**Hand-over note: robotic lawn mower for boundary-wire gardens**

The customer supplies garden machines to a large manufacturer, which sells them under several badges and reopens the price every year. They need a battery mower that cuts by itself inside a wire loop, at 10,000 a year. A badge must change between batches without touching a mould.

What they ask for:
- Cut at least 250 mm wide and 30 mm high, and pass over at least 300 m² an hour. Height adjustment only if the price allows it.
- Climb a 30 degree slope.
- 24 V, rated 82 W, two hours on a charge.
- Work in rain and sun: IP54.
- Fit a carton space of 650 x 580 x 300 mm, so that two lie side by side on a pallet. No more than 17 kg.
- One person carries it by one hand, in a work glove. Allow 100 x 35 mm for the hand.
- Dock at their existing station. Its two sprung contacts meet the nose 95 mm above the ground and 75 mm apart, and give 29.4 V at 2 A.
- Pass IEC 60335-2-107. Their test house will look hardest at feet and fingers near the blades, and at the blades stopping when someone lifts the machine.
- Run into trees and garden furniture all season without damage to either.
- Dealers change blades with hand tools, and want to swap a failed drive without opening the electronics.

Price aim: 260 euros ex works, with about 3 percent less asked each following year.

On our side: we mould plastics and assemble by hand with screwdrivers. Our toolmaker builds no more than two slides into a mould, and we have no plastic welding.

**Design reasoning**

Positions are in millimetres from the ground under the middle of the drive axle.

**What the slope and the lawn demand**

1. **Load cases.** I design for 15 kg, or 147 N. A 30 degree climb needs 147 x sin 30 = 74 N at the ground. At a wheel radius of 118 that is 4.3 N m per driven wheel. One wheel may briefly carry the whole 150 N, and a stalled drive gives 12 N m.

**Cutting wide in a short body**

2. **Two staggered blades.** A single 250 blade would need one motor fewer. But its skirt would be about 264 long, against 214 for two small blades. At equal tip speed and section it would also hit with 250/144 = 1.7 times the energy. Two 144 blades side by side must stand more than 144 apart, which leaves an uncut strip. I therefore set one spindle 56 ahead of the other and 136 across. The circles overlap by 8 across the track, stay 3 apart, and cut 280.

3. **A fixed cutting height.** A lifting mechanism costs guides and a moving seal, so I left it out until the price is worked out. Each blade's holder sits directly on the shaft of a 25 W brushed motor. The blade is cranked down 7, so that the screw heads stay above the 30 cut.

**Climbing and steering without a steering gear**

4. **Two driven rear wheels and two front casters.** A speed difference between the wheels steers the mower, with no linkage. The 300 height limit leaves room for wheels of 236 over the lugs, under a cover 250 high.

5. **A gear stage between motor and wheel.** A wheel directly on the gearhead would have 2.5 N m, too little for the slope. Gears of 17 and 41 teeth give 2.5 x 41/17 = 6.0 N m, or 5.7 after losses, at 27 rpm. That is 20.3 m/min. The stage also puts the motor 43.5 below the axle, so both motors lie low and in line across the body.

6. **The axle has its own bearings.** Wheel load then stays off the gearhead. The wheel's middle is 22.5 outside the outer 6001 bearing, and the bearings are 23.5 apart, so 150 N becomes 150 x (1 + 22.5/23.5) = 294 N there. At a 12 N m stall the wheel's pull and the gear raise it to at most 355 + 177 = 532 N, light against this bearing's static rating of about 2,300. The weakest section in torsion is the 4 cross hole in the 12 axle: 12,000/(339 - 96) = 49 MPa. Even four times that at the hole's edge, 196 MPa, stays below C45's yield of about 340. The outer bearing locates the axle and the inner one floats.

7. **Battery far forward.** It stands 197 ahead of the axle. I estimate the centre of mass 93 ahead and 99 up. On the climb the casters then keep 147 x (93 cos 30 - 99 sin 30)/275 = 17 N.

**Keeping feet out and stopping the blades**

8. **A steel pan, then a comb.** The pan's skirt surrounds both blades and ends 5 below the cut. A comb outside it on each side has slots under 6.

9. **Two ways to sense a lift.** Each caster drops up to 20 when the nose rises, and its magnet leaves a Hall switch. Lifting the tail leaves the casters loaded, so a strip switch in the carrying handle stops the blades too.

10. **A bumper that slides and swings.** It gives 15 straight back, or swings 2.65 degrees each way about its front post, against one leaf spring. The switches open after 2.5. Stopping from 0.338 m/s in the other 12.5 takes 4.6 m/s², or 4.1 N m per wheel, within the drives' rating. But the rear wheels then carry only 72 N and would need a friction of 69/72 = 0.96, more than grass gives. The bumper's wall will land on the base, not on the posts, so it needs a soft buffer there or more travel.

**Keeping water out of a body full of openings**

11. **Seal an inner tub, not the outer cover.** The cover has display openings, fender seams and rain contacts, so a seal at its rim would protect little. The battery, motors and main board sit in a tub with its own lid, on a 3.5 cord squeezed by 0.7. The display has its own housing and gasket. Leads leave through split rubber grommets, so finished harnesses are laid in.

12. **Badge on a film.** The name plate is a self-adhesive film on a flat land. It also hides the cover's sprue mark.

**Bought parts**

- Two 52 mm gearmotors and two 57 mm cutting motors, all brushed and without encoders.
- A 24 V, 9.0 Ah lithium-ion pack.
- Bearings, seals, switches, sensors, LCD and breather.

**Making**

- **Base, inner cover, display housing and bumpers:** moulded PC-ABS. The base uses both permitted slides for its drive seats. Holes at other angles are drilled in a jig.
- **Top cover and fenders:** moulded ASA, for sunlight.
- **Gear cases, wheels, guards and handle:** moulded PA6-GF30. Bearing seats are bored and wheel bores reamed. Cases, wheels and guards fit either side, which saves moulds.
- **Gears:** sintered steel, with their D-shaped bores pressed in.
- **Axles:** turned and milled C45 with ground seats.
- **Pan, bearing plates and battery clamp:** stamped galvanised steel.
- **Blades:** stamped 420 stainless, hardened and ground.
- **Casters:** stamped forks with headed stems welded in, turning in brass sleeves.

**Assembly and service**

1. Press the caster sleeves into the base.
2. Build each drive on the bench and bolt it on from outside with four M4 bolts.
3. Fit cutting motors, blade holders and pan.
4. Fit bumper, spring, switches, casters and guards.
5. Fit the rear fittings and the handle.
6. Fit boards, harness and battery. Close the tub.
7. Fit the wheels.
8. Screw the finished top cover on from below. Its lead is plugged into the main board in step 6, while the cover lies upside down behind the mower. A loop in the lead lets the cover lift off later.
9. Fit the blades last, with two screws each.

The charging leads are the only ones that cross the bumper's joint. They run free round the nose.

**Check against the brief**

The model that follows still lacks three things named below: plugs at the drive motors, lift switches at the rear wheels, and the bumper's buffer or longer travel. All must be in before release.

| Target | Verdict |
|---|---|
| Cut 250 wide, 30 high | Met: 280 and 30 |
| 300 m² an hour | Met on straight runs: 0.28 x 20.3 x 60 = 341. With overlap and turns to be tested |
| Height adjustment | Left out; the costing has to show whether the price allows it |
| 30 degree slope | Torque met straight uphill, before the grass's drag: 4.3 of 5.7 N m. The rest covers 23 N of drag, to be tested. Grip to be tested: it needs a friction of about 0.66. Nose down, the rear wheels carry 147 x (182 cos 30 - 99 sin 30)/275 = 58 N and would need 74/58 = 1.3, so it slides. By the tilt sensor, the controller has to keep off such descents and, after a climb, back down with the blades off; the safe angle and the way back without a bumper behind have to be tested, and steep lawn may stay uncut |
| 24 V, 82 W | 24 V met. Power to be tested: the motors' ratings add up to 94 W of output, so the controller must limit the draw |
| Two hours | Met at 82 W: 24 x 9.0/82 = 2.6 h. At full output the motors draw more than 94 W, and two hours allow 108; the draw on grass has to be measured. This takes 3.0 Ah cells, at some cost: with 2.2 Ah cells it would be 24 x 6.6/82 = 1.9 h |
| IP54 | To be tested |
| Sun | ASA suits the cover and fenders; the PC-ABS of the bumpers and base, and the PC of the overlay, window and name plate, need UV-stabilised grades. Heat in the closed tub to be tested |
| 650 x 580 x 300 | Met: about 576 x 513 x 250, with charging heads and socket cap |
| 17 kg | Met: 15 kg |
| Gloved hand 100 x 35 | Met: 117 x 41. Strength of the handle and its seat to be tested |
| Dock contacts | Met: 95 high, 75 apart |
| IEC 60335-2-107 | Stopping at every lift missed: a lift of the tail by the body is left to the tilt sensor. The rest to be tested |
| Bumps without damage | Open until the bumper has its buffer or longer travel; then to be tested, with the wheels' grip and the controller's delay |
| Badge change | Met: film only |
| Blades with hand tools | Met: two screws each, from below |
| Drives without opening the electronics | Missed: they unbolt from outside, but their plugs are inside the tub. Each motor needs a plug at its end, and spare lead to follow it out through its hole; where the slack can lie has to be tried |
| 260 euros | Not costed, nor the 3 percent less each following year: both need quotes. Brushed motors without encoders, the fixed height and drives common to both sides serve it |

Weak spots I accept, except the second:
- The battery has no hatch. Reaching it takes 8 cover screws, 13 lid screws and 2 clamp screws.
- If the tail is lifted by the body instead of the handle, only the tilt sensor notices. Each rear wheel needs a lift switch too, as the casters have; how its drive can drop on its seat without leaking has to be worked out, and adds to the price.
- Without encoders, turns will vary. That matters little to a mower that only has to stay inside a wire.

design.py (build123d, millimetres) builds the pieces and their assembly, and ends with product, the parts list, where each made piece names the folder of its shop programs. Its other words: bodies: what moves as one, the first standing still; joins: how the copies of a body hold; joints: a tree, each at 0 in the pose drawn; holds_by: the pair that keeps a setting, or hand, or load; stops: copies that meet at the end of a range; couples: gears, screws, belts and cables; followers: pushed along until they touch; rolls: how it runs on the floor; cables: drawn only; order: each copy with the way it comes from, and how far; show: about six seconds of the product at work; along: threaded on before the wire is fixed; bends: pressed aside as the other moves; yearly: how many are made in a year; spec: the ratings, loads, sizes and flows of such a product; turn: leaves its place by turning; drives: what moves each axis. Part 1 of 3:

FILE: design.py
"""Boundary-wire robotic lawn mower: two driven wheels, two casters, two blades, 24 V.

x to the right, y forward, z up; the origin is on the floor under the middle of the drive axle.
"""
from functools import cache
from math import acos, atan2, cos, degrees, hypot, pi, radians, sin, sqrt, tan

from build123d import *


def both(points):
    """The points and their mirror images across the mower's middle."""
    return [(side * x, *rest) for x, *rest in points for side in (-1, 1)]


# ---- Mouldings and their screws
WALL, THIN_WALL = 3, 2.5
DRAFT, CORE_DRAFT = 1, 0.6  # degrees
SIDES = (-1, 1)
LARGE, MEDIUM, SMALL = 4.2, 3.5, 2.9  # thread-forming screws
PILOT = {LARGE: 3.3, MEDIUM: 2.7, SMALL: 2.3}
BOSS = {LARGE: 9, MEDIUM: 7.5, SMALL: 6.5}
CLEAR = {LARGE: 4.8, MEDIUM: 4, SMALL: 3.3, 3: 3.4, 4: 4.5, 5: 5.5}

# ---- Outline of the body at its rim
RIM_Z = 110
BODY_X = 154
TAIL_Y, TAIL_R = 96, 248  # centre and radius of the rear wall
HOOD_Y, HOOD_R = 139, 252  # centre and radius of the hood
NOTCH_AT, NOTCH_R = (325, 15), 192  # the sweep of each wing's rear wall
CORNER_R = 4
SKIRT_LEAN = 2  # degrees

# ---- Top cover
HOOD_PROFILE = [(251.3, 128), (247, 139), (233, 147), (200, 156), (150, 163), (60, 168)]  # radius, z
# y, crown z, shoulder x, fall to the shoulder, flank's foot x and z, toe x and z
SPINE = [
    (-160, 165, 148, 14, 175, 128, 195, 114),
    (-115, 193, 137, 13, 162, 161, 185, 144),
    (-70, 217, 124, 11, 151, 184, 178, 165),
    (-25, 234, 111, 9, 143, 196, 172, 174),
    (20, 245, 104, 7, 137, 196, 168, 173),
    (65, 249, 101, 6, 131, 188, 165, 166),
    (110, 248, 99, 5, 125, 179, 162, 159),
    (155, 242, 96, 4, 117, 176, 153, 159),
    (200, 233, 89, 4, 106, 175, 139, 159),
    (245, 223, 80, 4, 94, 173, 121, 158),
    (290, 207, 66, 7, 79, 168, 101, 155),
    (325, 188, 53, 12, 65, 155, 84, 145),
    (355, 165, 40, 14, 50, 137, 65, 130),
    (376, 137, 29, 10, 38, 119, 49, 114),
]
SHOULDER_ROUND = 12
# radius, and the middle of each edge that it rounds: island, scoop, wings, tail
BLENDS = [(3, [(0, 0, 228)]), (3, [(0, 7, 232), (0, 10, 243)]), (2, both([(198, 161, 156)])), (2.5, [(0, -151, 141), *both([(135, -109, 184)])])]
GROOVE = [(0, 299), (21, 296), (40, 281), (55, 244), (64, 199), (68, 153), (67, 110), (65, 65), (66, 30), (73, -3), (86, -35), (106, -73), (124, -112), (132, -130)]
GROOVE_R, GROOVE_DEPTH = 6, 1.2
CHEVRONS = [(72, 16, 7), (51, 20, 8), (31, 27, 10)]  # y, half width, point
CHEVRON_HEIGHT = 1
PLATE_Y, PLATE_LENGTH, PLATE_WIDTHS, PLATE_SINK = 202, 78, (112, 96), 1.3  # name plate
SPRUE_Y, SPRUE_HOLE = 175, 7  # under the name plate
FILM, OVERLAY_T = 0.5, 0.254  # name plate, and overlay of stock 10 mil film

# The scoop's floor and the display panel are sloping planes; their outlines are (x, distance up the slope).
DECK_SLOPE, PANEL_SLOPE = 30, 26
DECK = Plane((0, -150, 142), (1, 0, 0), (0, -sin(radians(DECK_SLOPE)), cos(radians(DECK_SLOPE))))
PANEL = Plane((0, -78, 191), (1, 0, 0), (0, -sin(radians(PANEL_SLOPE)), cos(radians(PANEL_SLOPE))))
SCOOP_FLOOR = [(0, 181), (23, 178), (46, 166), (66, 146), (83, 118), (96, 88), (102, 58), (102, 28), (98, -12)]
SCOOP_TOP, SCOOP_RISE = [(0, 200), (27, 196), (54, 182), (76, 158), (93, 125), (107, 90), (120, 58), (127, 28), (130, -12)], 40
ISLAND_TOP = [(0, 86), (23, 83), (44, 73), (63, 55), (78, 30), (86, 5), (83, -8), (67, -18), (38, -25), (0, -28)]
ISLAND_FOOT, ISLAND_DROP = [(0, 100), (26, 96), (50, 84), (70, 62), (86, 33), (95, 3), (93, -17), (73, -33), (40, -42), (0, -46)], 12
# each crescent: tip, then the middle and inner end of its upper and of its lower edge
CRESCENTS = [((89, 52), (52, 42), (17, 38), (52, 34), (17, 29)), ((83, 37), (50, 27), (17, 23), (50, 18), (17, 13))]
CRESCENT_DEPTH, CRESCENT_JOG = 1.2, 2
RAIN_V, RAIN_PITCH, RAIN_POCKET, RAIN_DEPTH = 16, 9.5, (31, 21), 2.5
TERMINAL_T, TERMINAL_REACH, TERMINAL_BARREL = 0.8, 10, (4.2, 8)  # ring terminals
BOLT_SEAL = (4.5, 7, 1)  # no wider than the heads, so that the two contacts stay apart

# ---- Display
OVERLAY = [(0, 71), (23, 70), (44, 65), (61, 50), (75, 26), (81, 5), (77, -7), (64, -14), (38, -20), (0, -23)]
WINDOW_AT, WINDOW = (3, 28), (65, 34)
KEY_D, KEY_PITCH, KEY_PROUD = 13, 28, 0.5  # pillows embossed in the overlay
KEY_HOLE = 9  # in the cover, for the stem of a switch
KEYS = [(-47, WINDOW_AT[1] + KEY_PITCH / 2), (-47, WINDOW_AT[1] - KEY_PITCH / 2), *[(WINDOW_AT[0] + k * KEY_PITCH, -11) for k in (-1, 0, 1)]]
LCD = (72, 44, 7.5)
PANE = (82, 55, 1)  # lies on a ledge in the cover
BOARD = 1.6
DISPLAY_BOARD, DISPLAY_BOARD_V, DISPLAY_SINK = (108, 68), 18, 9.2  # the 9.5 high switches reach up into the keys' pillows
HOUSING, HOUSING_DEPTH, HOUSING_R, HOUSING_GROMMET_X = (118, 78), 22, 6, 3.5
HOUSING_EARS, EAR_SINK, EAR_W = both([(66, -22), (66, 18)]), 10.5, 12  # from the middle of the housing's rim
DISPLAY_GASKET, DISPLAY_GASKET_GAP = (4, 2), 1.3  # wide and thick; the ears leave the foam squeezed by 35%

# ---- Wheels and fenders; fender profiles are (x, radius), angles rise from the rear
WHEEL_R, TREAD_R, RIM_R = 118, 108, 103
AXLE_Z = WHEEL_R
WHEEL_X0, TYRE_X0, TREAD_X0, WHEEL_X1 = 179, 181, 185, 220
LUG_ROWS, LUG_X, LUG_STAGGER, LUG_ROOT, LUG_TIP = 14, (193, 202, 211), 5.2, 7.5, 5.5
SEAM_X, SEAM_GAP = 184, 0.4
FENDER_X, FENDER_R, FENDER_ROUND, FENDER_LIP_R = 221, 126, 10, 113
FENDER_FROM, FENDER_TO = 34, 152
DOME = [(SEAM_X, FENDER_R), (176, 125.5), (168, 121), (160, 110), (154, 100), (142, 86), (118, 66)]
VALLEY_AT, VALLEY_W = (137, 8, 199), 14  # the blend between dome and spine, at its middle
FENDER_SCREW_X, FENDER_SCREWS = 167, [(-58, 204), (0, 221), (58, 204)]  # y, z
FENDER_LAP_X, FENDER_LAP_END, FENDER_TAB = 176, 5, 14
FENDER_TAB_X, FENDER_TAB_LEAN = 173, 10  # the tabs lean away from the wheel and pass it by 4.5

WHEEL_WALL, WHEEL_DISH_R, HUB_X0, HUB_X1, HUB_D, SPOKES = 4, 85, 192.5, 207, 20, 9
TYRE_KEYS, TYRE_KEY = 12, (3, 1.2)
CAP_R, CAP_X, CAP_SCREW_R, CAP_SEAT_X, CAP_CROWN = 98, 216, 62, 210, 6.5

# ---- Drives: 66 rpm at the gearhead, 17 : 41, 20.3 m/min
MODULE, PINION_TEETH, GEAR_TEETH, BACKLASH = 1.5, 17, 41, 0.25
MOTOR_DROP = MODULE * (PINION_TEETH + GEAR_TEETH) / 2
MOTOR_D, MOTOR_LENGTH, GEARHEAD_LENGTH, MOTOR_PILOT, MOTOR_PCD = 52, 122, 42, 32, 42
SHAFT_D, SHAFT_FLAT, MOTOR_SHAFT = 8, 3, 25.5  # flat: from the axis
PAD_X, CASE_X, CASE_WALL, CASE_DEPTH = 144.3, 147.5, 3.5, 28
CASE_R = (37, 30)  # round the axle and round the motor
CASE_FLANGE, CASE_BOLTS = (102, 51), [(side * 42, drop) for drop in (-18, -52) for side in SIDES]
INSERT, INSERT_BOSS, SEAT_RIB = (5, 8), (10, 7), (36, 22)  # M4 heat-set insert; its boss on the tub; y and depth of the ribs behind the seat
CASE_SCREWS = [(side * x, y) for x, y in ((27, 29), (19, -70)) for side in SIDES]
BEARING_BORE, BEARING_D, BEARING_W, BEARING_RING_D = 12, 28, 8, 17.1  # 6001
BEARING_SEAT, FLOATING_SEAT, END_FLOAT = BEARING_D - 0.05, BEARING_D + 0.02, 0.5  # the outer bearing locates the axle and the inner one floats
SEAL_D, SEAL_W, SEAL_AT = 22, 5, 10  # shaft seal 12 x 22 x 5
INNER_BEARING, GEAR_AT, GEAR_W, PINION_W, PINION_HUB = 4.5, 13.5, 10, 12, (18, 9)  # from the case's back
GEAR_SEAT_D, GEAR_FLAT, COLLAR_D = 15, 6.3, 17
CLAMP_D, CLAMP_BORE, CLAMP_T, CLAMP_SCREW_R = 48, 22, 1.5, 20
PIN_D, PIN_LENGTH, PIN_X, AXLE_THREAD, AXLE_RELIEF, AXLE_CENTRE, AXLE_END_X = 4, 28, 195, 8, (6.2, 2), 2.2, 219
ORING_CORD = 4

# ---- Base: a sealed tub in an open tray
TRAY_Z, TUB_Z, BAY_Z, BASE_WALL, TRAY_INSET, TRAY_DRAFT = 81, 56, 38, 4, 1, 1.5
TRAY_FLOOR, TUB_FLOOR, BAY_FLOOR = TRAY_Z + BASE_WALL, TUB_Z + BASE_WALL, BAY_Z + BASE_WALL
TUB_X, TUB_TAIL, TUB_NOSE, TUB_R, TUB_TOP, BAY_Y = 144, -40, 330, 20, 118, 33
TUB = [(82, TUB_TAIL), (112, -72), (TUB_X, -72), (TUB_X, 222), (70, 262), (70, TUB_NOSE)]  # set back from the handle, and drawn out between the casters
WAIST = (-64, 88)  # where the tray gives way to the drives
TOWERS, TOWER_D, TOWER_BORE = both([(36, -116, 140), (137, -90, 150), (188, 205, 128), (85, 316, 134)]), 15, 10  # x, y, top
LID_HANGERS = both([(153, -57), (153, 57)])  # in the waist
LID_POSTS = [(0, -49), *both([(85, -56), (153, 200), (103, 254), (70.5, 330.5)])]
LID_SCREWS = LID_HANGERS + LID_POSTS
LID_Z, LID_EAR, CORD_D, CORD_SQUEEZE, LID_CROWN, HUMP_Z, HUMP_R = 112, 4, 3.5, 0.7, 141, 164, 42
CORD_NIBS, NIB_D, NIB_GRIP, BREATHER_AT = 24, 2, 0.2, (60, 20)
GROMMET, GROMMET_Z, GROMMET_PITCH, GROMMET_X, GROMMET_Y, GROMMET_HOLE, LEAD_D = (26, 17), 107, 7, 40, 156, 3, 3.5
HANDLE_X, HANDLE_Y, HANDLE_Z, HANDLE_BAR, HANDLE_D = 68, -97, 30, 10, 19  # 117 clear between the legs, 41 under the tray and 49 from the tub's wall
HANDLE_BOLT_PITCH, HANDLE_LEAD_HOLE, GRIP_SWITCH = 19, 8, (100, 10, 8.5)

# ---- Fittings in the tray's wall: degrees round the tail, and hole
FITTING_Z = 97
FITTING_LAND, FITTING_WALL = 0.2, 4.6  # flat on both sides of the curved wall
STOP_AT, LAMP_AT, SOCKET_AT, KEY_SWITCH_AT = -20.4, -14.3, 15.5, 20.6
STOP_HOLE, FITTING_HOLE, STOP_TRAVEL = 16, 12, 3
STOP_HEAD, STOP_COLLAR, SOCKET_CAP, SOCKET_NOSE, SOCKET_FLANGE = (22, 4.5), 6, (19, 14), (14, 11), 3
STOP_DEPTH, LAMP_DEPTH, SOCKET_DEPTH, KEY_SWITCH_DEPTH = 26, 17, 18, 24

# ---- Cutting: two 144 circles, staggered, make the 280 cut
SPINDLES, BLADE_D, BLADE_W, BLADE_T, CUT_Z = [(-68, 112), (68, 168)], 144, 25, 1.5, 30
BLADE_DROP, BLADE_CRANK, BLADE_BEND_R, BLADE_EDGE, BLADE_BEVEL, BLADE_LAND = 7, (26, 37), 3, 42, 20, 0.3
CUTTER_D, CUTTER_LENGTH, CUTTER_PILOT, CUTTER_PCD, CUTTER_SHAFT, CUTTER_TAP = 57, 90, 22, 40, 25, 10
GASKET_T, CUTTER_LAND = 2.5, (7, 1.7)  # the lands leave the foam squeezed by a third
CUTTER_Z = TUB_FLOOR + CUTTER_LAND[1]
HOLDER_FLANGE, HOLDER_HUB, HOLDER_SPIGOT, HOLDER_SET_Z, BLADE_SCREW_R = (38, 7), (18, 17), (14, 1.8), 12, 14
SHIELD_R, SHIELD_Z, SHIELD_T, SHIELD_ROUND, SHIELD_HOLE = 79, CUT_Z - 5, 1.5, 7, 52  # the skirt ends below the cut all round
SPINDLE_GAP = hypot(SPINDLES[1][0] - SPINDLES[0][0], SPINDLES[1][1] - SPINDLES[0][1])
CUTTER_LINE = Pos(0, (SPINDLES[0][1] + SPINDLES[1][1]) / 2) * Rot(0, 0, degrees(acos(2 * SPINDLES[1][0] / SPINDLE_GAP)))
SHIELD_SCREWS = [(0, 0), *[(a * SPINDLE_GAP / 2, b * 55) for a in SIDES for b in SIDES]]
GUARD_AT, GUARD_LENGTH, GUARD_Z, GUARD_FINGERS, GUARD_FOOT = (151, 148), 180, SHIELD_Z, 17, (18, 72)  # from the gear case to the front of the right blade
GUARD_PITCH = (GUARD_LENGTH - 8) / (GUARD_FINGERS - 1)
GUARD_SCREWS = [(8, side * 1.5 * GUARD_PITCH) for side in SIDES]
GUARD_RIBS = (16, 9, 4)  # deep at the foot, beyond the foot, and at the tip

# ---- Casters
CASTER_AT, CASTER_R, CASTER_W, TRAIL, CASTER_DROP = (125, 295), 35, 26, 20, 20
FORK_Z, FORK_T, FORK_GAP, FORK_W, FORK_EYE, FORK_SQUARE = 76, 2.5, 30, 26, 10, 12
STEM_D, STEM_HEAD, STEM_THREAD = 10, (16, 2.5), (6, 15)
SLEEVE_D, SLEEVE_FLANGE, SLEEVE_TOP, SLEEVE_BOSS_Z = 14, 18, 109, 105
SLEEVE_CLIP, CASTER_CLIP = (12, 23, 1.3), (7, 14, 0.9)  # DIN 6799: groove, outside, thickness
CASTER_PIN_D, CASTER_PIN_HEAD = 8, (13, 2.5)
CASTER_GROOVE_AT, SLEEVE_GROOVE_AT, GROOVE_PLAY = FORK_GAP + 2 * FORK_T + 0.5, SLEEVE_BOSS_Z + 0.2 - FORK_Z, 0.05
# On the ground the magnet holds the Hall switch on; a drop of about 12, a lost magnet or a broken lead lets it off and stops the blades
MAGNET, HALL, HALL_OFFSET, HALL_PITCH, HALL_Z = (16, 4), (14, 23, 6), 17, 14, 126
HALL_POST, HALL_CORE, HALL_PILOT = 9, 4.2, 10

# ---- Bumper: it slides back on one post and swings about it, until its wall lands on the tray's
BUMPER_Y, BUMPER_R, BUMPER_Z, BUMPER_TIP_Z, BUMPER_END = 145, 263, (55, 108), 75, 77
BUMPER_JOINT, BUMPER_SCREWS, BUMPER_SCREW_R, BUMPER_LAP_Z, BUMPER_TAB = 60, (53.5, 57), 240, 70, (34, 32)
BUMPER_WALL, BUMPER_LEAN = 3.4, 0.4
FLANGE_R, FLANGE_Z, BUMPER_TRAVEL, BUMPER_SWING = 221, 77.7, 15, 2.65
PIVOT, PIVOT_PLAY, WING_POST, GUIDE_Z, GUIDE_WASHER = (0, 374), 0.5, (217, 230), 77.5, (4.3, 25, 1.2)
WING_WINDOW, WING_WINDOW_W = [(-5.5, -7.5), (4.5, 15.5)], 18  # its ends, from the post
GUIDES = [PIVOT, *both([WING_POST])]
LEAF_FINGER, SWITCH_FINGER, FINGER_DEPTH, FINGER_TOP, FINGER_PLAY = (95, 346, 8), (170, 284, 14), 8, 108, 1.5  # x, y of the rear face, width
LEAF_T, LEAF_R, LEAF_W, LEAF_ROOT, LEAF_TIP, LEAF_ANGLE, LEAF_Z = 0.8, 4.8, 20, 15, 99, 3, 114
LEAF_Y = LEAF_FINGER[1] - (LEAF_TIP - LEAF_ROOT) * tan(radians(LEAF_ANGLE)) - LEAF_T / 2
LEAF_FOOT, LEAF_SCREWS = (26, 18), [(-7, -12), (7, -12)]
SWITCH, SWITCH_Z, SWITCH_HOLES, PLUNGER_D, PLUNGER_STROKE, SWITCH_GAP = (22, 36, 10), 95, [(-7.5, 11), (7.5, -11)], 6, 18, 1  # trips after 2.5 of the bumper's travel
SWITCH_AT = (SWITCH_FINGER[0], SWITCH_FINGER[1] - SWITCH_GAP - PLUNGER_STROKE - SWITCH[1] / 2)
CHARGE_AT, CHARGE_Z, CHARGE_WALL, CHARGE_NOTCH = 8, 95, 3.1, 18  # degrees round the bumper
CHARGE_HEAD, CHARGE_FLATS, CHARGE_STUD = (15, 6.5), 13, (5, 14)

# ---- Battery and boards
BATTERY, BATTERY_AT, PAD_T = (136, 56, 72), (-46, 197), 3  # far forward, to keep the casters down on a 30 degree slope
BATTERY_Z = TUB_FLOOR + 0.7 * PAD_T
STRAP_T, STRAP_R, STRAP_W, STRAP_Z, STRAP_SCREW_X, STRAP_END = 1.5, 1.5, 24, 74, 41, 50
BOARD_Z, BOARD_MARGIN = 74, 5
MAIN_BOARD, MAIN_BOARD_AT = (166, 92), (50, 90)
MAIN_HOLES = [(a * (MAIN_BOARD[0] / 2 - BOARD_MARGIN), b * (MAIN_BOARD[1] / 2 - BOARD_MARGIN)) for a in SIDES for b in SIDES] + [(-33, -27), (38, -27), (-33, 27), (50, 28)]
SENSOR_BOARD, SENSOR_BOARD_AT = (120, 32), (0, 304)  # in the nose, clear of motors and shield
SENSOR_HOLES = both([(40, 10)]) + [(14, -10)]
DISPLAY_HOLES = [(-47, 10), (-11, -29), (48, -29), (48, 28)]  # between the keys and beside the LCD
# Where the middle of each keyed socket lies on its board
MAIN_PLUGS = {
    **{name: (x, -38) for name, x in {"display": -58, "stop": -35, "left drive": -19, "right drive": -3, "lamp": 11, "battery": 28, "socket": 43, "grip": 52.5, "key": 65}.items()},
    **{name: (x, 38) for name, x in {"left lift": -67.5, "left bump": -54.5, "sensor": -37.5, "left blade": -20, "right blade": -3, "charge": 21, "right bump": 35, "right lift": 49}.items()},
    "thermistor": (-48, 27),
}
DISPLAY_PLUG, RAIN_PLUG, SENSOR_PLUG = (18, 6), (0, 6), (31, -8)
MOTOR_LEAD_D, BATTERY_LEAD_D, WIRE_D, LEAD_BEND = 4.5, 5.5, 1.5, 3.2  # the bend's radius in diameters


# ======== Shared shapes

def slope(angle):
    return tan(radians(angle))


def round_trip(half):
    """A half outline that starts on the middle line, led round both sides."""
    return [(-x, y) for x, y in reversed(half[1:])] + list(half)


def rod(d, z0, z1, at=(0, 0)):
    return Solid.make_cylinder(d / 2, abs(z1 - z0), Plane((*at, min(z0, z1))))


def post(d, root, tip, at=(0, 0), draft=DRAFT):
    """A drafted boss or core along z, d across at its tip."""
    height = abs(tip - root)
    return Solid.make_cone(d / 2 + height * slope(draft), d / 2, height, Plane((*at, root), z_dir=(0, 0, tip - root)))


def pilot(screw, mouth, floor, at):
    """The cored hole for a thread-forming screw, of its nominal size 6 deep."""
    return post(PILOT[screw] - 2 * (abs(floor - mouth) - 6) * slope(CORE_DRAFT), mouth, floor, at, CORE_DRAFT)


def drafted(outline, z0, z1, inset0, inset1):
    """An outline raised from z0 to z1, inset by so much at each end."""
    return Solid.make_loft([Pos(0, 0, z) * outline(inset).face().outer_wire() for z, inset in ((z0, inset0), (z1, inset1))], ruled=True)


def block(root, tip, z0, z1, at=(0, 0), r=0):
    """A box along z with the sides root at z0 and tip at z1."""
    with BuildPart() as shape:
        for z, size in ((z0, root), (z1, tip)):
            with BuildSketch(Plane((*at, z))):
                RectangleRounded(*size, r) if r else Rectangle(*size)
        loft(ruled=True)
    return shape.part


def turned(profile, arc=360):
    """A profile of (radius, z) revolved about z."""
    with BuildPart() as shape:
        with BuildSketch(Plane.XZ):
            with BuildLine():
                Polyline(*profile, close=True)
            make_face()
        revolve(axis=Axis.Z, revolution_arc=arc)
    return shape.part


def beside(points, distance):
    """The points moved sideways, to the left of their run."""
    moved = []
    for k, (x, y) in enumerate(points):
        (x0, y0), (x1, y1) = points[max(k - 1, 0)], points[min(k + 1, len(points) - 1)]
        run = hypot(x1 - x0, y1 - y0)
        moved.append((x - distance * (y1 - y0) / run, y + distance * (x1 - x0) / run))
    return moved


def level(shape, x, y):
    """The highest point of a shape over (x, y), and the normal there."""
    return max(shape.find_intersection_points(Axis((x, y, 0), (0, 0, 1))), key=lambda hit: hit[0].Z)


def edges_at(shape, middles):
    return list({min(shape.edges(), key=lambda edge: (edge @ 0.5 - Vector(middle)).length) for middle in middles})


def ring(outer, inner, z0, z1):
    return turned([(inner / 2, z0), (outer / 2, z0), (outer / 2, z1), (inner / 2, z1)])


def fin(start, end, root, tip, t=2):
    """A drafted rib along z between two points, t thick at its tip."""
    length, grow = hypot(end[0] - start[0], end[1] - start[1]), 2 * abs(tip - root) * slope(CORE_DRAFT)
    turn = Rot(0, 0, degrees(atan2(end[1] - start[1], end[0] - start[0])))
    return Pos((start[0] + end[0]) / 2, (start[1] + end[1]) / 2) * turn * block((length + grow, t + grow), (length, t), root, tip)


def polar(radius, angle, at=(0, 0)):
    return (at[0] + radius * cos(radians(angle)), at[1] + radius * sin(radians(angle)))


def circle_of(radius, count, first=0, at=(0, 0)):
    return [polar(radius, first + k * 360 / count, at) for k in range(count)]


def bent(points, t, r):
    """The section of a strip whose middle line runs through the points, with inner radius r."""
    with BuildSketch() as strip:
        with BuildLine():
            FilletPolyline(*points, radius=r + t / 2)
        trace(line_width=t)
    return strip.sketch


# ======== Top cover, fenders and display

def body_plan(inset=0):
    """Tail, sides and swept wings; the hood rounds off the front."""
    x, notch_r, tail_r, reach = BODY_X - inset, NOTCH_R + inset, TAIL_R - inset, HOOD_R + 20
    corner = (x, TAIL_Y - sqrt(tail_r**2 - x**2))
    root, tip = [(u, NOTCH_AT[1] + sqrt(notch_r**2 - (NOTCH_AT[0] - u) ** 2)) for u in (x, reach)]
    with BuildSketch() as plan:
        with BuildLine():
            ThreePointArc((-x, corner[1]), (0, TAIL_Y - tail_r), corner)
            for side in SIDES:
                Line((side * x, corner[1]), (side * x, root[1]))
                RadiusArc((side * x, root[1]), (side * reach, tip[1]), side * notch_r)
            Polyline(tip, (reach, HOOD_Y + reach), (-reach, HOOD_Y + reach), (-reach, tip[1]))
        make_face()
        fillet(plan.vertices().sort_by(Axis.Y)[:2], CORNER_R)
    return plan.sketch


def hood(inset, floor):
    crest = beside(HOOD_PROFILE, inset)
    skirt = (HOOD_R - inset + (RIM_Z - floor) * slope(SKIRT_LEAN), floor)
    with BuildPart() as dome:
        with BuildSketch(Plane.XZ):
            with BuildLine():
                Polyline(crest[-1], (0, crest[-1][1]), (0, floor), skirt, crest[0])
                Spline(*crest)
            make_face()
        revolve(axis=Axis.Z)
    return Pos(0, HOOD_Y) * Rot(0, 0, -90) * dome.part


def spine_section(row, sink, floor):
    """Crown, rounded shoulders and flared flanks across the spine, sunk by that much."""
    y, crown, shoulder_x, fall, foot_x, foot_z, toe_x, toe_z = row
    pull = sink * tan(atan2(crown - fall - foot_z, foot_x - shoulder_x) / 2) * 0.9
    shoulder, foot = Vector(shoulder_x - pull, y, crown - fall - sink), Vector(foot_x - pull, y, foot_z - sink)
    toe = Vector(toe_x - pull / 3, y, toe_z - sink)
    reach = min(SHOULDER_ROUND, 0.2 * shoulder_x)
    share = reach / (0.35 * shoulder.X)
    guide = Vector(0.65 * shoulder.X, y, shoulder.Z + fall / (0.75 + share / 4))
    upper, lower = shoulder + (guide - shoulder) * share, shoulder + (foot - shoulder).normalized() * reach
    base = Vector(toe.X, y, floor)
    other = lambda p: Vector(-p.X, y, p.Z)
    edges = [Edge.make_bezier(other(upper), other(guide), guide, upper)]
    flank = [(upper, shoulder, lower), (lower, foot, foot, toe), (toe, base)]
    edges += [Edge.make_bezier(*curve) for curve in (*flank, (base, other(base)))]
    edges += [Edge.make_bezier(*map(other, reversed(curve))) for curve in reversed(flank)]
    return Wire(edges)


@cache
def spine(inset, floor):
    rises = beside([row[:2] for row in SPINE], 1)
    return Solid.make_loft([spine_section(row, inset / (rise[1] - row[1]), floor) for row, rise in zip(SPINE, rises)])


def closed_curve(half, knots=24):
    """A symmetric outline without a corner at its seam."""
    lap = Edge.make_spline(round_trip(half), tangents=[(-1, 0), (-1, 0)])
    with BuildSketch() as outline:
        with BuildLine():
            Spline(*[lap @ (k / knots) for k in range(knots)], periodic=True)
        make_face()
    return outline.face()


def scoop(grow):
    """The hollow behind the spine, less the display island that stands in it."""
    down = Pos(0, 0, -grow / cos(radians(DECK_SLOPE)))
    with BuildPart() as hollow:
        for half, rise in ((SCOOP_FLOOR, 0), (SCOOP_TOP, SCOOP_RISE)):
            with BuildSketch(down * Pos(0, 0, rise) * DECK.location):
                with BuildLine():
                    arch = Edge.make_spline(beside(round_trip(half), grow * 0.9), parameters=list(range(2 * len(half) - 1)))
                    add(arch)
                    Line(arch @ 1, arch @ 0)
                make_face()
        loft(ruled=True)
        steps = [PANEL.offset(-drop - grow) * closed_curve([(x * (1 - grow / 200), v) for x, v in half]) for half, drop in ((ISLAND_FOOT, ISLAND_DROP), (ISLAND_TOP, 0))]
        loft(steps, ruled=True, mode=Mode.SUBTRACT)
    return hollow.part


def about_axle(profile, start, end):
    """A face in (x, radius) turned about the axle between two angles."""
    plane = Plane((0, 0, AXLE_Z), (1, 0, 0), (0, -sin(radians(start)), -cos(radians(start))))
    return Solid.revolve(plane * profile.face(), end - start, Axis((0, 0, AXLE_Z), (-1, 0, 0)))


def fender_end(x, radius, angle):
    return Vector(x, -radius * cos(radians(angle)), AXLE_Z + radius * sin(radians(angle)))


def fender_reach(margin, floor):
    """The ground that the right dome covers, raised with draft."""
    ends = [(x, fender_end(x, r + margin, angle).Y) for angle, marks in ((FENDER_FROM, DOME[4::-4]), (FENDER_TO, DOME[:5:4])) for x, r in marks]
    with BuildPart() as reach:
        with BuildSketch(Plane.XY.offset(floor)):
            Polygon((100, ends[0][1]), *ends[:2], (FENDER_X, ends[1][1]), (FENDER_X, ends[2][1]), *ends[2:], (100, ends[3][1]), align=None)
        extrude(amount=2 * FENDER_R, taper=DRAFT)
    return reach.part


def dome(inset, floor):
    """The right wheel's dome, carried down to the rim within the fender's ends."""
    curve = beside(DOME, inset)
    curve[0] = (SEAM_X + inset, FENDER_R - inset)
    with BuildSketch() as profile:
        with BuildLine():
            Spline(*curve)
            Polyline(curve[-1], (curve[-1][0], 0), (curve[0][0], 0), curve[0])
        make_face()
    with BuildPart() as arch:
        add(about_axle(profile, -90, 270))
        add(fender_reach(6 - 1.6 * inset, floor), mode=Mode.INTERSECT)
    return arch.part


def under_fender():
    """What lies beside the body below the right fender's ends."""
    rear, front = (fender_end(0, 2 * FENDER_R, angle) for angle in (FENDER_FROM, FENDER_TO))
    with BuildPart() as room:
        with BuildSketch(Plane.YZ.offset(BODY_X + 0.5)):
            Polygon((0, AXLE_Z), (rear.Y, rear.Z), (rear.Y, RIM_Z - 9), (front.Y, RIM_Z - 9), (front.Y, front.Z), align=None)
        extrude(amount=SEAM_X + 10 - BODY_X)
        add(fender_reach(7.5, RIM_Z - 10), mode=Mode.INTERSECT)
    return room.part


def pair(shape):
    return [shape, shape.mirror(Plane.YZ)]


def skin(inset, floor):
    """Hood and spine within the body's walls, with the scoop taken out."""
    top = 2 * FENDER_R + 10
    with BuildPart() as body:
        add(hood(inset, floor - 4))
        add(spine(inset, floor - 2))
        add(drafted(body_plan, floor, top, *(inset + (z - RIM_Z) * slope(SKIRT_LEAN) for z in (floor, top))), mode=Mode.INTERSECT)
        add(scoop(inset), mode=Mode.SUBTRACT)
    return body.part


def valley_blend(body, width):
    """A hollow strip that fills the crease between the right dome and the spine, and runs out at both ends."""
    crease, = edges_at(body, [VALLEY_AT])
    sections = []
    for share in (k / 12 for k in range(1, 12)):
        middle = crease @ share
        flank, arch = (level(body, middle.X + side * width / 2 * sin(pi * share), middle.Y)[0] - Vector(0, 0, 0.15) for side in SIDES)
        keel = middle - Vector(0, 0, WALL / 2)
        sections.append(Wire([Edge.make_bezier(flank, middle, arch), Edge.make_line(arch, keel), Edge.make_line(keel, flank)]))
    return Solid.make_loft(sections)


def crescent(marks, jog, inset):
    tip, upper_mid, upper_end, lower_mid, lower_end = marks
    upper = [(tip[0] - inset, tip[1] + 2 - 1.4 * inset), *[(x, v - inset) for x, v in (upper_mid, upper_end)]]
    lower = [(tip[0] - inset, tip[1] - 2 + 0.5 * inset), *[(x, v + inset) for x, v in (lower_mid, lower_end)]]
    with BuildSketch() as outline:
        with BuildLine():
            for edge in (upper, lower):
                x, v = edge[-1]
                Polyline((x, v), (x - 4, v + jog), (4 - x, v + jog), (-x, v))
                for side in SIDES:
                    ThreePointArc(*[(side * x, v) for x, v in edge])
            for side in SIDES:
                Line(*[(side * x, v) for x, v in (upper[0], lower[0])])
        make_face()
    return outline.face()


@cache
def plate_plane():
    point, normal = level(spine(0, RIM_Z - 2), 0, PLATE_Y)
    return Plane(point, (1, 0, 0), (0, normal.Y, normal.Z)).offset(-PLATE_SINK)


def plate_outline(grow=0):
    rear, front, half = PLATE_WIDTHS[0] / 2 + grow, PLATE_WIDTHS[1] / 2 + grow, PLATE_LENGTH / 2 + grow
    with BuildSketch() as outline:
        Polygon((-rear, -half), (rear, -half), (front, half), (-front, half), align=None)
        fillet(outline.vertices(), 4 + grow)
    return outline.sketch


def cover_body(hollows=()):
    """The cover less the given hollows, with all that is worked into its face."""
    top = spine(0, RIM_Z - 2)
    lift = GROOVE_R - GROOVE_DEPTH
    path = Edge.make_spline([point + normal * lift for point, normal in (level(top, x, y) for x, y in round_trip(GROOVE))])
    with BuildPart() as cover:
        add(skin(0, RIM_Z))
        add(pair(dome(0, RIM_Z)))
        add(pair(valley_blend(cover.part, VALLEY_W)))
        for hollow in hollows:
            add(hollow, mode=Mode.SUBTRACT)
        for radius, middles in BLENDS:
            fillet(edges_at(cover, middles), radius)
        # Groove round the middle panel
        with BuildSketch(Plane(path @ 0, Vector(0, 0, 1) - (path % 0) * (path % 0).Z, path % 0)):
            Circle(GROOVE_R)
        sweep(path=path, mode=Mode.SUBTRACT)
        # Chevrons
        for y, half, point in CHEVRONS:
            spot, normal = level(top, 0, y + point / 2)
            with BuildSketch(Plane(spot, (1, 0, 0), (0, normal.Y, normal.Z)).offset(-CHEVRON_HEIGHT)):
                Polygon((-half - 1, -point / 2 - 2), (0, -point / 2 + 1), (half + 1, -point / 2 - 2), (half + 1, -point / 2 + 2.5), (0, point / 2 + 2.5), (-half - 1, -point / 2 + 2.5), align=None)
            extrude(amount=2 * CHEVRON_HEIGHT, taper=38)
        # Flat land for the name plate
        extrude(plate_plane() * plate_outline(0.5), amount=WALL, taper=-20, mode=Mode.SUBTRACT)
        # Crescents and the pocket of the rain contacts
        for marks, jog in zip(CRESCENTS, (CRESCENT_JOG, 0.5)):
            loft([DECK.offset(-CRESCENT_DEPTH) * crescent(marks, jog, 1.3), DECK.offset(0.2) * crescent(marks, jog, -0.2)], ruled=True, mode=Mode.SUBTRACT)
        floor = [size - 2 * RAIN_DEPTH - 2 for size in RAIN_POCKET]
        add(DECK * block(floor, [size + 1 for size in RAIN_POCKET], -RAIN_DEPTH, 0.4, (0, RAIN_V), 4), mode=Mode.SUBTRACT)
    return cover.part


def housing_place():
    """The middle of the display housing's rim, z out of the panel."""
    return PANEL.location * Pos(0, DISPLAY_BOARD_V, -WALL - DISPLAY_GASKET_GAP)


def ear_places():
    """On top of each ear of the display housing, in its frame; the ears lie level under the cover's bosses."""
    return [Pos(*at, -EAR_SINK) * Rot(-PANEL_SLOPE, 0, 0) for at in HOUSING_EARS]


def housing_screws():
    return [tuple((housing_place() * ear).position) for ear in ear_places()]


@cache
def cover_bosses():
    """Where screws go up into the cover: x, y, z of the boss's end, and the screw."""
    fender = both([(FENDER_SCREW_X, y, z) for y, z in FENDER_SCREWS])
    return [(*at, size) for places, size in ((TOWERS, LARGE), (fender, MEDIUM), (housing_screws(), MEDIUM)) for at in places]


@cache
def cover_inside():
    """The room under the cover, less its bosses."""
    with BuildPart() as room:
        add(skin(WALL, RIM_Z - 5))
        add(pair(dome(WALL, RIM_Z - 7)))
        add(pair(valley_blend(room.part, VALLEY_W + 2 * WALL)))
        add(pair(under_fender()))
        add(DECK * block([size + 5 for size in RAIN_POCKET], [size - 3 for size in RAIN_POCKET], -WALL + 1, -WALL - 2, (0, RAIN_V), 4), mode=Mode.SUBTRACT)
        ceilings = [level(room.part, x, y)[0].Z for x, y, _, _ in cover_bosses()]
        add([post(BOSS[size] - 0.5, top + 12, z, (x, y), CORE_DRAFT) for (x, y, z, size), top in zip(cover_bosses(), ceilings)], mode=Mode.SUBTRACT)
        add([pilot(size, z - 1, top - 0.5, (x, y)) for (x, y, z, size), top in zip(cover_bosses(), ceilings)])
    return room.part


def cover_windows():
    """The pane's ledge and the openings for the display and the switches, drawn along z; the overlay hides them."""
    shift, through = WALL * slope(PANEL_SLOPE), WALL + 2
    shapes = [(WINDOW_AT, (PANE[0] + 0.6, PANE[1] + shift), 2, PANE[2] / cos(radians(PANEL_SLOPE))), (WINDOW_AT, (LCD[0] + 2, LCD[1] + 2 + shift), 1, through)]
    shapes += [(at, (KEY_HOLE, KEY_HOLE + shift), KEY_HOLE / 2 - 0.3, through) for at in KEYS]
    with BuildPart() as windows:
        for (x, v), size, r, depth in shapes:
            for rise, grow in ((-depth, 0), (1, 2 * (depth + 1) * slope(DRAFT))):
                with BuildSketch(Pos(0, 0, rise) * PANEL.location * Pos(x, v + shift / 2)):
                    RectangleRounded(size[0] + grow, size[1] + grow, r)
            loft(ruled=True)
    return windows.part


def rain_places():
    return [DECK.location * Pos(side * RAIN_PITCH / 2, RAIN_V, -RAIN_DEPTH) for side in SIDES]


def sprue_place():
    return Pos(plate_plane().from_local_coords((0, SPRUE_Y - PLATE_Y, 0)))


def make_top_cover():
    with BuildPart() as cover:
        add(cover_body([cover_inside(), cover_windows()]))
        with Locations(*rain_places()):
            Hole(4.2 / 2, WALL + 1)
        with Locations(sprue_place()):
            Hole(SPRUE_HOLE / 2, 2 * WALL)
    return cover.part


def make_name_plate():
    with BuildPart() as plate:
        extrude(plate_outline(), amount=FILM)
    return plate.part


def key_pillows(z):
    """The five keys, as they stand on a face at that height."""
    return [Pos(*at, z) * turned([(0, 0), (KEY_D / 2, 0), (KEY_D / 2 - KEY_PROUD, KEY_PROUD), (0, KEY_PROUD)]) for at in KEYS]


def make_overlay():
    """One film, closed over the switches; its keys are embossed, and stand 0.2 clear of the stems."""
    with BuildPart() as overlay:
        with BuildSketch():
            add(closed_curve(OVERLAY))
            with Locations(WINDOW_AT):
                RectangleRounded(*WINDOW, 0.5, mode=Mode.SUBTRACT)
        extrude(amount=OVERLAY_T)
        add(key_pillows(OVERLAY_T))
        add(key_pillows(0), mode=Mode.SUBTRACT)
    return overlay.part


def make_window():
    with BuildPart() as pane:
        with BuildSketch():
            RectangleRounded(*PANE[:2], 2.5)
        extrude(amount=PANE[2])
    return pane.part


def housing_plan(inset=0):
    with BuildSketch() as plan:
        RectangleRounded(*[side - 2 * inset for side in HOUSING], HOUSING_R - inset)
    return plan.sketch


def housing_grommet_place():
    return Pos(HOUSING_GROMMET_X, (WALL - HOUSING[1]) / 2 + 0.1)


def grommet_notch():
    return block((GROMMET[0] - 2.7, 12), (GROMMET[0] - 0.6, 12.5), 0.3 - GROMMET[1], 1)


def housing_blank():
    """A tray that carries the display board and seals it against the underside of the cover; z = 0 is its rim."""
    floor, seat = THIN_WALL - HOUSING_DEPTH, WALL + DISPLAY_GASKET_GAP - DISPLAY_SINK - BOARD
    with BuildPart() as housing:
        for end in (0, -HOUSING_DEPTH):
            add(drafted(housing_plan, -EAR_SINK, end, 0, EAR_SINK * slope(DRAFT)))
        fillet(housing.faces().sort_by(Axis.Z)[0].edges(), THIN_WALL)
        for ear in ear_places():
            with BuildPart():
                add(block((EAR_W + 5, EAR_W + 0.4), (EAR_W + 4.6, EAR_W), -HOUSING_DEPTH, 0, tuple(ear.position)[:2], 2))
                add(ear * block((HOUSING[1],) * 2, (HOUSING[1],) * 2, -WALL, 0), mode=Mode.INTERSECT)
        add(drafted(housing_plan, floor, 1, WALL + 0.2, WALL - 0.1), mode=Mode.SUBTRACT)
        add([post(BOSS[SMALL], floor - 1, seat, at) for at in DISPLAY_HOLES])
        add([pilot(SMALL, seat + 1, floor, at) for at in DISPLAY_HOLES], mode=Mode.SUBTRACT)
        add(housing_grommet_place() * grommet_notch(), mode=Mode.SUBTRACT)
    return housing.part


def make_display_housing():
    with BuildPart() as housing:
        add(housing_blank())
        with Locations(*ear_places()):
            Hole(CLEAR[MEDIUM] / 2, WALL + 1)
    return housing.part


def make_display_gasket():
    with BuildPart() as gasket:
        with BuildSketch():
            add(housing_plan())
            add(housing_plan(DISPLAY_GASKET[0]), mode=Mode.SUBTRACT)
        extrude(amount=DISPLAY_GASKET[1])
    return gasket.part


def bare_board(size, holes):
    with BuildPart() as board:
        with BuildSketch():
            RectangleRounded(*size, 2)
            with Locations(*holes):
                Circle(3.2 / 2, mode=Mode.SUBTRACT)
        extrude(amount=BOARD)
    return board.part


def make_display_board():
    return bare_board(DISPLAY_BOARD, DISPLAY_HOLES)


def make_main_board():
    return bare_board(MAIN_BOARD, MAIN_HOLES)


def make_sensor_board():
    return bare_board(SENSOR_BOARD, SENSOR_HOLES)


def fender_crown():
    """The band's outer line, from the lap under the dome to the edge of the lip."""
    seam, lap_r = SEAM_X + SEAM_GAP, FENDER_R - WALL - 0.8
    with BuildLine() as line:
        Polyline((FENDER_LAP_X + 0.1, lap_r), (seam - 0.1, lap_r), (seam + 0.1, FENDER_R))
        FilletPolyline((seam + 0.1, FENDER_R), (FENDER_X - 0.5, FENDER_R), (FENDER_X, FENDER_LIP_R), radius=FENDER_ROUND)
    return line.line


def fender_tab(y, z):
    """Hangs from the lap and reaches under a boss of the cover."""
    rise = AXLE_Z + FENDER_R - z
    with BuildPart() as tab:
        with BuildSketch(Plane((FENDER_SCREW_X, y, z - THIN_WALL))):
            Rectangle(FENDER_TAB_X + WALL / 2 - FENDER_SCREW_X, FENDER_TAB, align=(Align.MIN, Align.CENTER))
            Ellipse(5.5, FENDER_TAB / 2)
            Circle(CLEAR[MEDIUM] / 2, mode=Mode.SUBTRACT)
        extrude(amount=THIN_WALL)
        for height in (0, rise):
            with BuildSketch(Plane((FENDER_TAB_X + height * slope(FENDER_TAB_LEAN), y, z + height))):
                Rectangle(WALL, FENDER_TAB + 2 * height * slope(CORE_DRAFT))
        loft(ruled=True)
    return tab.part


def make_right_fender():
    lap_r, inner_r, lip_x = FENDER_R - WALL - 0.8 - THIN_WALL, FENDER_R - THIN_WALL, FENDER_X - THIN_WALL
    with BuildPart() as fender:
        with BuildSketch(mode=Mode.PRIVATE) as profile:
            with BuildLine():
                add(fender_crown())
                Line((FENDER_X, FENDER_LIP_R), (lip_x + 0.3, FENDER_LIP_R))
                FilletPolyline((lip_x + 0.3, FENDER_LIP_R), (lip_x - 0.3, inner_r), (SEAM_X + 3.4, inner_r), radius=FENDER_ROUND - THIN_WALL)
                Polyline((SEAM_X + 3.4, inner_r), (SEAM_X + 2.6, lap_r), (FENDER_LAP_X, lap_r), (FENDER_LAP_X + 0.1, lap_r + THIN_WALL))
            make_face()
        add([fender_tab(y, z) for y, z in FENDER_SCREWS])
        with BuildSketch(Plane.YZ):
            with Locations((0, AXLE_Z)):
                Circle(lap_r + THIN_WALL / 2)
        extrude(amount=FENDER_X, mode=Mode.INTERSECT)
        add(about_axle(profile, FENDER_FROM, FENDER_TO))
        # The lap stops short of the dome's end walls
        with BuildSketch(mode=Mode.PRIVATE) as lap:
            Rectangle(SEAM_X - 1, FENDER_R, align=Align.MIN)
        add([about_axle(lap, end - FENDER_LAP_END, end + FENDER_LAP_END) for end in (FENDER_FROM, FENDER_TO)], mode=Mode.SUBTRACT)
    return fender.part


def make_left_fender():
    with BuildPart() as fender:
        add(make_right_fender().mirror(Plane.YZ))
    return fender.part


# ======== Base, inner cover and what is fixed to them

def tub_plan(inset=0):
    with BuildSketch() as plan:
        Polygon(*TUB, *[(-x, y) for x, y in reversed(TUB)], align=None)
        fillet(plan.vertices(), TUB_R)
        if inset:
            offset(amount=-inset)
    return plan.sketch


def tub(wall, floor, top):
    """The tub's outside, or with a wall its room: deep under the drives, shallow over the blades."""
    with BuildPart() as shape:
        add(drafted(tub_plan, BAY_Z + floor, top, *(wall + (RIM_Z - z) * slope(DRAFT) for z in (BAY_Z + floor, top))))
        fillet(shape.faces().sort_by(Axis.Z)[0].edges(), 5 - wall)
        step = BAY_Y - floor
        with BuildSketch(Plane.YZ) as side:
            Polygon((step - 0.5, BAY_Z - 1), (HOOD_Y + HOOD_R, BAY_Z - 1), (HOOD_Y + HOOD_R, TUB_Z + floor), (step, TUB_Z + floor), align=None)
            fillet(side.vertices().group_by(Axis.Y)[-1].sort_by(Axis.X)[0], 1.5 + floor)
        extrude(amount=BODY_X, both=True, mode=Mode.SUBTRACT)
    return shape.part


def tray_inset(z):
    return TRAY_INSET + (RIM_Z - z) * slope(TRAY_DRAFT)


def tray(wall, top):
    """The tray's outside, or with a wall its room."""
    low = TRAY_Z + wall
    insets = [wall + tray_inset(z) for z in (low, top)]
    with BuildPart() as reach:
        add(post(2 * (HOOD_R - tray_inset(low - 1) - wall), top + 1, low - 1, (0, HOOD_Y), TRAY_DRAFT))
        with Locations((0, -TAIL_Y, low)):
            Box(2 * BODY_X + 20, 2 * TAIL_Y, 2 * RIM_Z)
    with BuildPart() as shape:
        add(drafted(body_plan, low, top, *insets))
        add(reach.part, mode=Mode.INTERSECT)
        if not wall:
            fillet(shape.faces().sort_by(Axis.Z)[0].edges(), 2)
        for side in SIDES:
            gaps = [(60, WAIST[1] - WAIST[0] + 2 * (0.6 * wall + tray_inset(z))) for z in (low - 1, top + 1)]
            add(block(*gaps, low - 1, top + 1, (side * (BODY_X + 4), sum(WAIST) / 2)), mode=Mode.SUBTRACT)
    return shape.part


def tub_wall_inset(z):
    """The tub's outer face where it rises from the tray's floor."""
    return (z - TRAY_FLOOR) * slope(DRAFT) + 0.15


def tail_place(angle):
    """On the tray's rear wall at the height of the fittings, z out of the wall and y up."""
    x, y = polar(TAIL_R - tray_inset(FITTING_Z) + FITTING_LAND, angle - 90, (0, TAIL_Y))
    return Plane((x, y, FITTING_Z), polar(1, angle), Vector(*polar(1, angle - 90), -slope(TRAY_DRAFT))).location


def charge_notches():
    """In the tray's wall: the studs of the charging heads and their leads pass through as the bumper gives."""
    x, y = polar(HOOD_R, 90 - CHARGE_AT, (0, HOOD_Y))
    return [block((CHARGE_NOTCH, 16), (CHARGE_NOTCH + 2, 17), CHARGE_Z - 7.5, RIM_Z + 1, at) for at in both([(x, y - WALL)])]


def wall_holes():
    """Place and diameter of each hole through the tray's wall."""
    tail = [(STOP_AT, STOP_HOLE), (LAMP_AT, FITTING_HOLE), (SOCKET_AT, FITTING_HOLE), (KEY_SWITCH_AT, FITTING_HOLE)]
    return [(tail_place(angle), d + 0.2) for angle, d in tail]


def grommet_places():
    """Two in the rear wall and one in each side: in the middle of the tub's wall, y outward, z from the tub's top."""
    rear = [Pos(side * GROMMET_X, TUB_TAIL, TUB_TOP) * Rot(0, 0, 180) for side in SIDES]
    flanks = [Pos(side * TUB_X, GROMMET_Y, TUB_TOP) * Rot(0, 0, -90 * side) for side in SIDES]
    return [place * Pos(0, -(WALL + 0.7) / 2) for place in rear + flanks]


def drive_place(side):
    """Origin on the axle at the back of the gear case, z outward, y up."""
    return Plane((side * CASE_X, 0, AXLE_Z), (0, side, 0), (side, 0, 0)).location


def shifted(points, at):
    return [(at[0] + x, at[1] + y) for x, y in points]


def shield_screws():
    return [tuple((CUTTER_LINE * Pos(*at)).position)[:2] for at in SHIELD_SCREWS]


def guard_screws():
    return both(shifted(GUARD_SCREWS, GUARD_AT))


def hall_screws():
    return both([(CASTER_AT[0] - HALL_OFFSET - 3, CASTER_AT[1] + side * HALL_PITCH / 2) for side in SIDES])


def switch_screws():
    return [at for middle in both([SWITCH_AT]) for at in shifted(SWITCH_HOLES, middle)]


def spring_screws():
    return [(x, LEAF_Y - y) for x, y in LEAF_SCREWS]


def clamp_feet():
    return shifted([(0, side * STRAP_SCREW_X) for side in SIDES], BATTERY_AT)


def handle_holes(at=(0, HANDLE_Y)):
    """Two bolts in each leg, and the holes between them, of which one passes the grip switch's lead."""
    row = lambda *steps: shifted(both([(HANDLE_X, k * HANDLE_BOLT_PITCH / 2) for k in steps]), at)
    return row(0, 2), row(1)


def finger_slot(x, y, width):
    """In the tray's floor: room for a finger of the bumper to slide back and to swing."""
    aside, ahead = ((arm * slope(BUMPER_SWING) + FINGER_PLAY) for arm in (PIVOT[1] - y, abs(x)))
    rear, front = y - BUMPER_TRAVEL - 2 * FINGER_PLAY, y + FINGER_DEPTH + ahead
    size = (width + 2 * aside, front - rear)
    return block(size, [side + 0.3 for side in size], TRAY_Z - 1, TRAY_FLOOR + 1, (x, (rear + front) / 2), 3)


def board_screws():
    return shifted(MAIN_HOLES, MAIN_BOARD_AT) + shifted(SENSOR_HOLES, SENSOR_BOARD_AT)


def cutter_screws():
    return [at for spindle in SPINDLES for at in circle_of(CUTTER_PCD / 2, 4, 45, spindle)]

def base_features():
    """What stands in the base and what is cored out of it, none of it seen from outside."""
    solid, cored = [], []
    # Bosses for screws from above
    for places, floor, top, size in (
        (board_screws(), TUB_FLOOR, BOARD_Z, SMALL),
        (clamp_feet(), TUB_FLOOR, STRAP_Z, LARGE),
        (switch_screws(), TRAY_FLOOR, SWITCH_Z, SMALL),
        (spring_screws(), TRAY_FLOOR, LEAF_Z - LEAF_T / 2, MEDIUM),
        (LID_POSTS, TRAY_FLOOR, LID_Z, MEDIUM),
    ):
        solid += [post(BOSS[size] - 0.3, floor - 1, top, at, CORE_DRAFT) for at in places]
        cored += [pilot(size, top + 1, floor, at) for at in places]
    # Posts of the lift sensors, cored from below
    for at in hall_screws():
        solid += [post(HALL_POST, TRAY_FLOOR - 1, HALL_Z, at, CORE_DRAFT)]
        cored += [pilot(SMALL, HALL_Z + 1, HALL_Z - HALL_PILOT, at), post(HALL_CORE, TRAY_Z - 1, HALL_Z - HALL_PILOT - 2, at, CORE_DRAFT)]
    # Bosses for the inner cover that hang on the tub's sides
    for x, y in LID_HANGERS:
        solid += [post(BOSS[MEDIUM], RIM_Z, RIM_Z - 14, (x, y)), rod(BOSS[MEDIUM], RIM_Z, LID_Z, (x, y)), fin((x * 0.925, y), (x, y), RIM_Z, RIM_Z - 13, THIN_WALL)]
        cored += [pilot(MEDIUM, LID_Z + 1, RIM_Z - 11.5, (x, y))]
    # Bosses for screws from below
    for places, under, size in ((shield_screws(), TUB_Z, MEDIUM), (guard_screws(), TRAY_Z, MEDIUM), (GUIDES, GUIDE_Z, MEDIUM)):
        solid += [post(BOSS[size], max(under, TRAY_Z if under > TUB_Z else 0) + 1, under + 15.5, at) for at in places]
        cored += [pilot(size, under - 1, under + 13.5, at) for at in places]
    solid += [post(BOSS[MEDIUM], TRAY_Z + 1, GUIDE_Z, at, CORE_DRAFT) for at in GUIDES]
    # Towers, each with a cup that centres a boss of the top cover
    for x, y, top in TOWERS:
        solid += [post(TOWER_D, TRAY_FLOOR - 1, top + 2, (x, y))]
        cored += [post(TOWER_BORE, TRAY_Z - 1, top - WALL, (x, y)), rod(CLEAR[LARGE], top - WALL - 1, top + 1, (x, y)), post(BOSS[LARGE] + 0.1, top + 3, top, (x, y), 10)]
    # Caster bosses with three ribs each
    for x, y in both([CASTER_AT]):
        solid += [post(SLEEVE_D + 2 * WALL, TRAY_FLOOR - 1, SLEEVE_BOSS_Z, (x, y))]
        solid += [fin((x, y), polar(22, angle, (x, y)), TRAY_FLOOR - 1, SLEEVE_TOP - 12) for angle in (90, 270, 0 if x > 0 else 180)]
        cored += [post(SLEEVE_D - 1, SLEEVE_TOP, TRAY_Z - 1, (x, y), CORE_DRAFT)]
    # Seats of the cutting motors
    for at in SPINDLES:
        r = CUTTER_D / 2 + 0.3
        solid += [Pos(*at) * turned([(r, TUB_FLOOR - 1), (r + 2.6, TUB_FLOOR - 1), (r + 2.4, TUB_FLOOR + 7), (r + 0.4, TUB_FLOOR + 7)])]
        cored += [post(CUTTER_PILOT + 0.2, TUB_FLOOR + 1, TUB_Z - 1, at)]
    solid += [post(CUTTER_LAND[0], TUB_FLOOR - 1, CUTTER_Z, at) for at in cutter_screws()]
    cored += [post(CLEAR[4], CUTTER_Z + 1, TUB_Z - 1, at, CORE_DRAFT) for at in cutter_screws()]
    # Battery well
    end, flank = (size / 2 + 1.6 for size in BATTERY[:2])
    ribs = [[(side * end, -15), (side * end, 15)] for side in SIDES] + [[(a * 20, b * flank), (a * 32, b * flank)] for a in SIDES for b in SIDES]
    solid += [fin(*shifted(rib, BATTERY_AT), TUB_FLOOR - 1, TUB_FLOOR + 10) for rib in ribs]
    # Holes for the handle, slots for the bumper's fingers, drains, and notches for the charging studs and the grommets
    cored += [rod(d, TRAY_Z - 1, TRAY_FLOOR + 1, at) for places, d in zip(handle_holes(), (CLEAR[5], HANDLE_LEAD_HOLE)) for at in places]
    cored += [finger_slot(*finger) for finger in both([LEAF_FINGER, SWITCH_FINGER])]
    cored += [rod(5, TRAY_Z - 1, TRAY_FLOOR + 1, at) for at in both([(105, -112), (172, 178)])]
    cored += charge_notches() + [place * grommet_notch() for place in grommet_places()]
    return solid, cored


def drive_pad():
    """The upright seat of the right gear case, with four bosses before it and a rib behind it on each side of the motor."""
    half, low, top = CASE_FLANGE[0] / 2, BAY_Z + 5.5, RIM_Z - 2
    with BuildPart() as pad:
        with BuildSketch(Plane.YZ.offset(PAD_X)):
            Polygon((-half, low), (BAY_Y - 2, low), (BAY_Y - 2, TUB_Z + 2), (half, TUB_Z + 2), (half, top), (-half, top), align=None)
        extrude(amount=-THIN_WALL)
        add([drive_place(1) * post(INSERT_BOSS[0], PAD_X - CASE_X - 1, cup_depth(), at) for at in CASE_BOLTS])
        for y, floor in ((-SEAT_RIB[0], BAY_FLOOR), (SEAT_RIB[0], TUB_FLOOR)):
            for z, deep, thick in ((floor - 1, SEAT_RIB[1], WALL + 0.3), (top, 6, WALL - 1.1)):
                with BuildSketch(Plane((TUB_X - THIN_WALL - 0.5, y, z))):
                    Rectangle(deep, thick, align=(Align.MAX, Align.CENTER))
            loft(ruled=True)
    return pad.part


def cup_depth():
    """Where the tub's bosses end, from the gear case's back."""
    return PAD_X + INSERT_BOSS[1] - CASE_X


def drive_holes():
    """In the tub's right side: one for the motor, and four blind ones for the inserts."""
    seats = [rod(INSERT[0], cup_depth() - INSERT[1] - 1, cup_depth() + 1, at) for at in CASE_BOLTS]
    return [drive_place(1) * hole for hole in (post(MOTOR_D + 0.6, -2, -CASE_WALL - 6, (0, -MOTOR_DROP)), *seats)]


@cache
def base_outside():
    with BuildPart() as base:
        add(tray(0, RIM_Z))
        add(tub(0, 0, RIM_Z))
    return base.part


@cache
def base_blank():
    """The base as it leaves the mould."""
    solid, cored = base_features()
    with BuildPart() as pockets:
        add(tray(BASE_WALL, RIM_Z + 1))
        add(drafted(tub_plan, TRAY_Z, TUB_TOP, tub_wall_inset(TRAY_Z), tub_wall_inset(TUB_TOP)), mode=Mode.SUBTRACT)
    with BuildPart() as base:
        add(base_outside())
        add(pockets.part, mode=Mode.SUBTRACT)
        # The tub's wall goes on as a tongue for the seal
        add(drafted(tub_plan, RIM_Z, TUB_TOP, tub_wall_inset(RIM_Z) + 0.05, tub_wall_inset(TUB_TOP) + 0.05))
        add(tub(WALL + 0.15, BASE_WALL, TUB_TOP + 1), mode=Mode.SUBTRACT)
        add(pair(drive_pad()))
        # Flat lands for the flanges and the nuts of the fittings
        with BuildPart():
            for place, d in wall_holes():
                with BuildSketch(place * Pos(0, 1)):
                    Trapezoid(d + 8, 2 * (RIM_Z - FITTING_Z), 90 + DRAFT)
                extrude(amount=-BASE_WALL / 2)
                with BuildSketch(place * Pos(0, 0, -FITTING_WALL)):
                    Trapezoid(d + 8, 2 * (RIM_Z - FITTING_Z) - 1, 90 - DRAFT)
                extrude(amount=BASE_WALL / 2)
            split(bisect_by=Plane.XY.offset(RIM_Z), keep=Keep.BOTTOM)
        add(solid)
        add(cored, mode=Mode.SUBTRACT)
        add([copy for hole in drive_holes() for copy in pair(hole)], mode=Mode.SUBTRACT)
    return base.part


def make_base():
    with BuildPart() as base:
        add(base_blank())
        for place, d in wall_holes():
            with Locations(place):
                Hole(d / 2, BASE_WALL + 2)
        with Locations(*both([(*CASTER_AT, SLEEVE_TOP)])):
            Hole(SLEEVE_D / 2, SLEEVE_TOP - TRAY_Z + 1)  # reamed for the sleeves
    return base.part


def hump_plan(inset=0):
    with BuildSketch() as plan:
        with Locations(CUTTER_LINE):
            SlotCenterToCenter(SPINDLE_GAP, 2 * (HUMP_R - inset))
    return plan.sketch
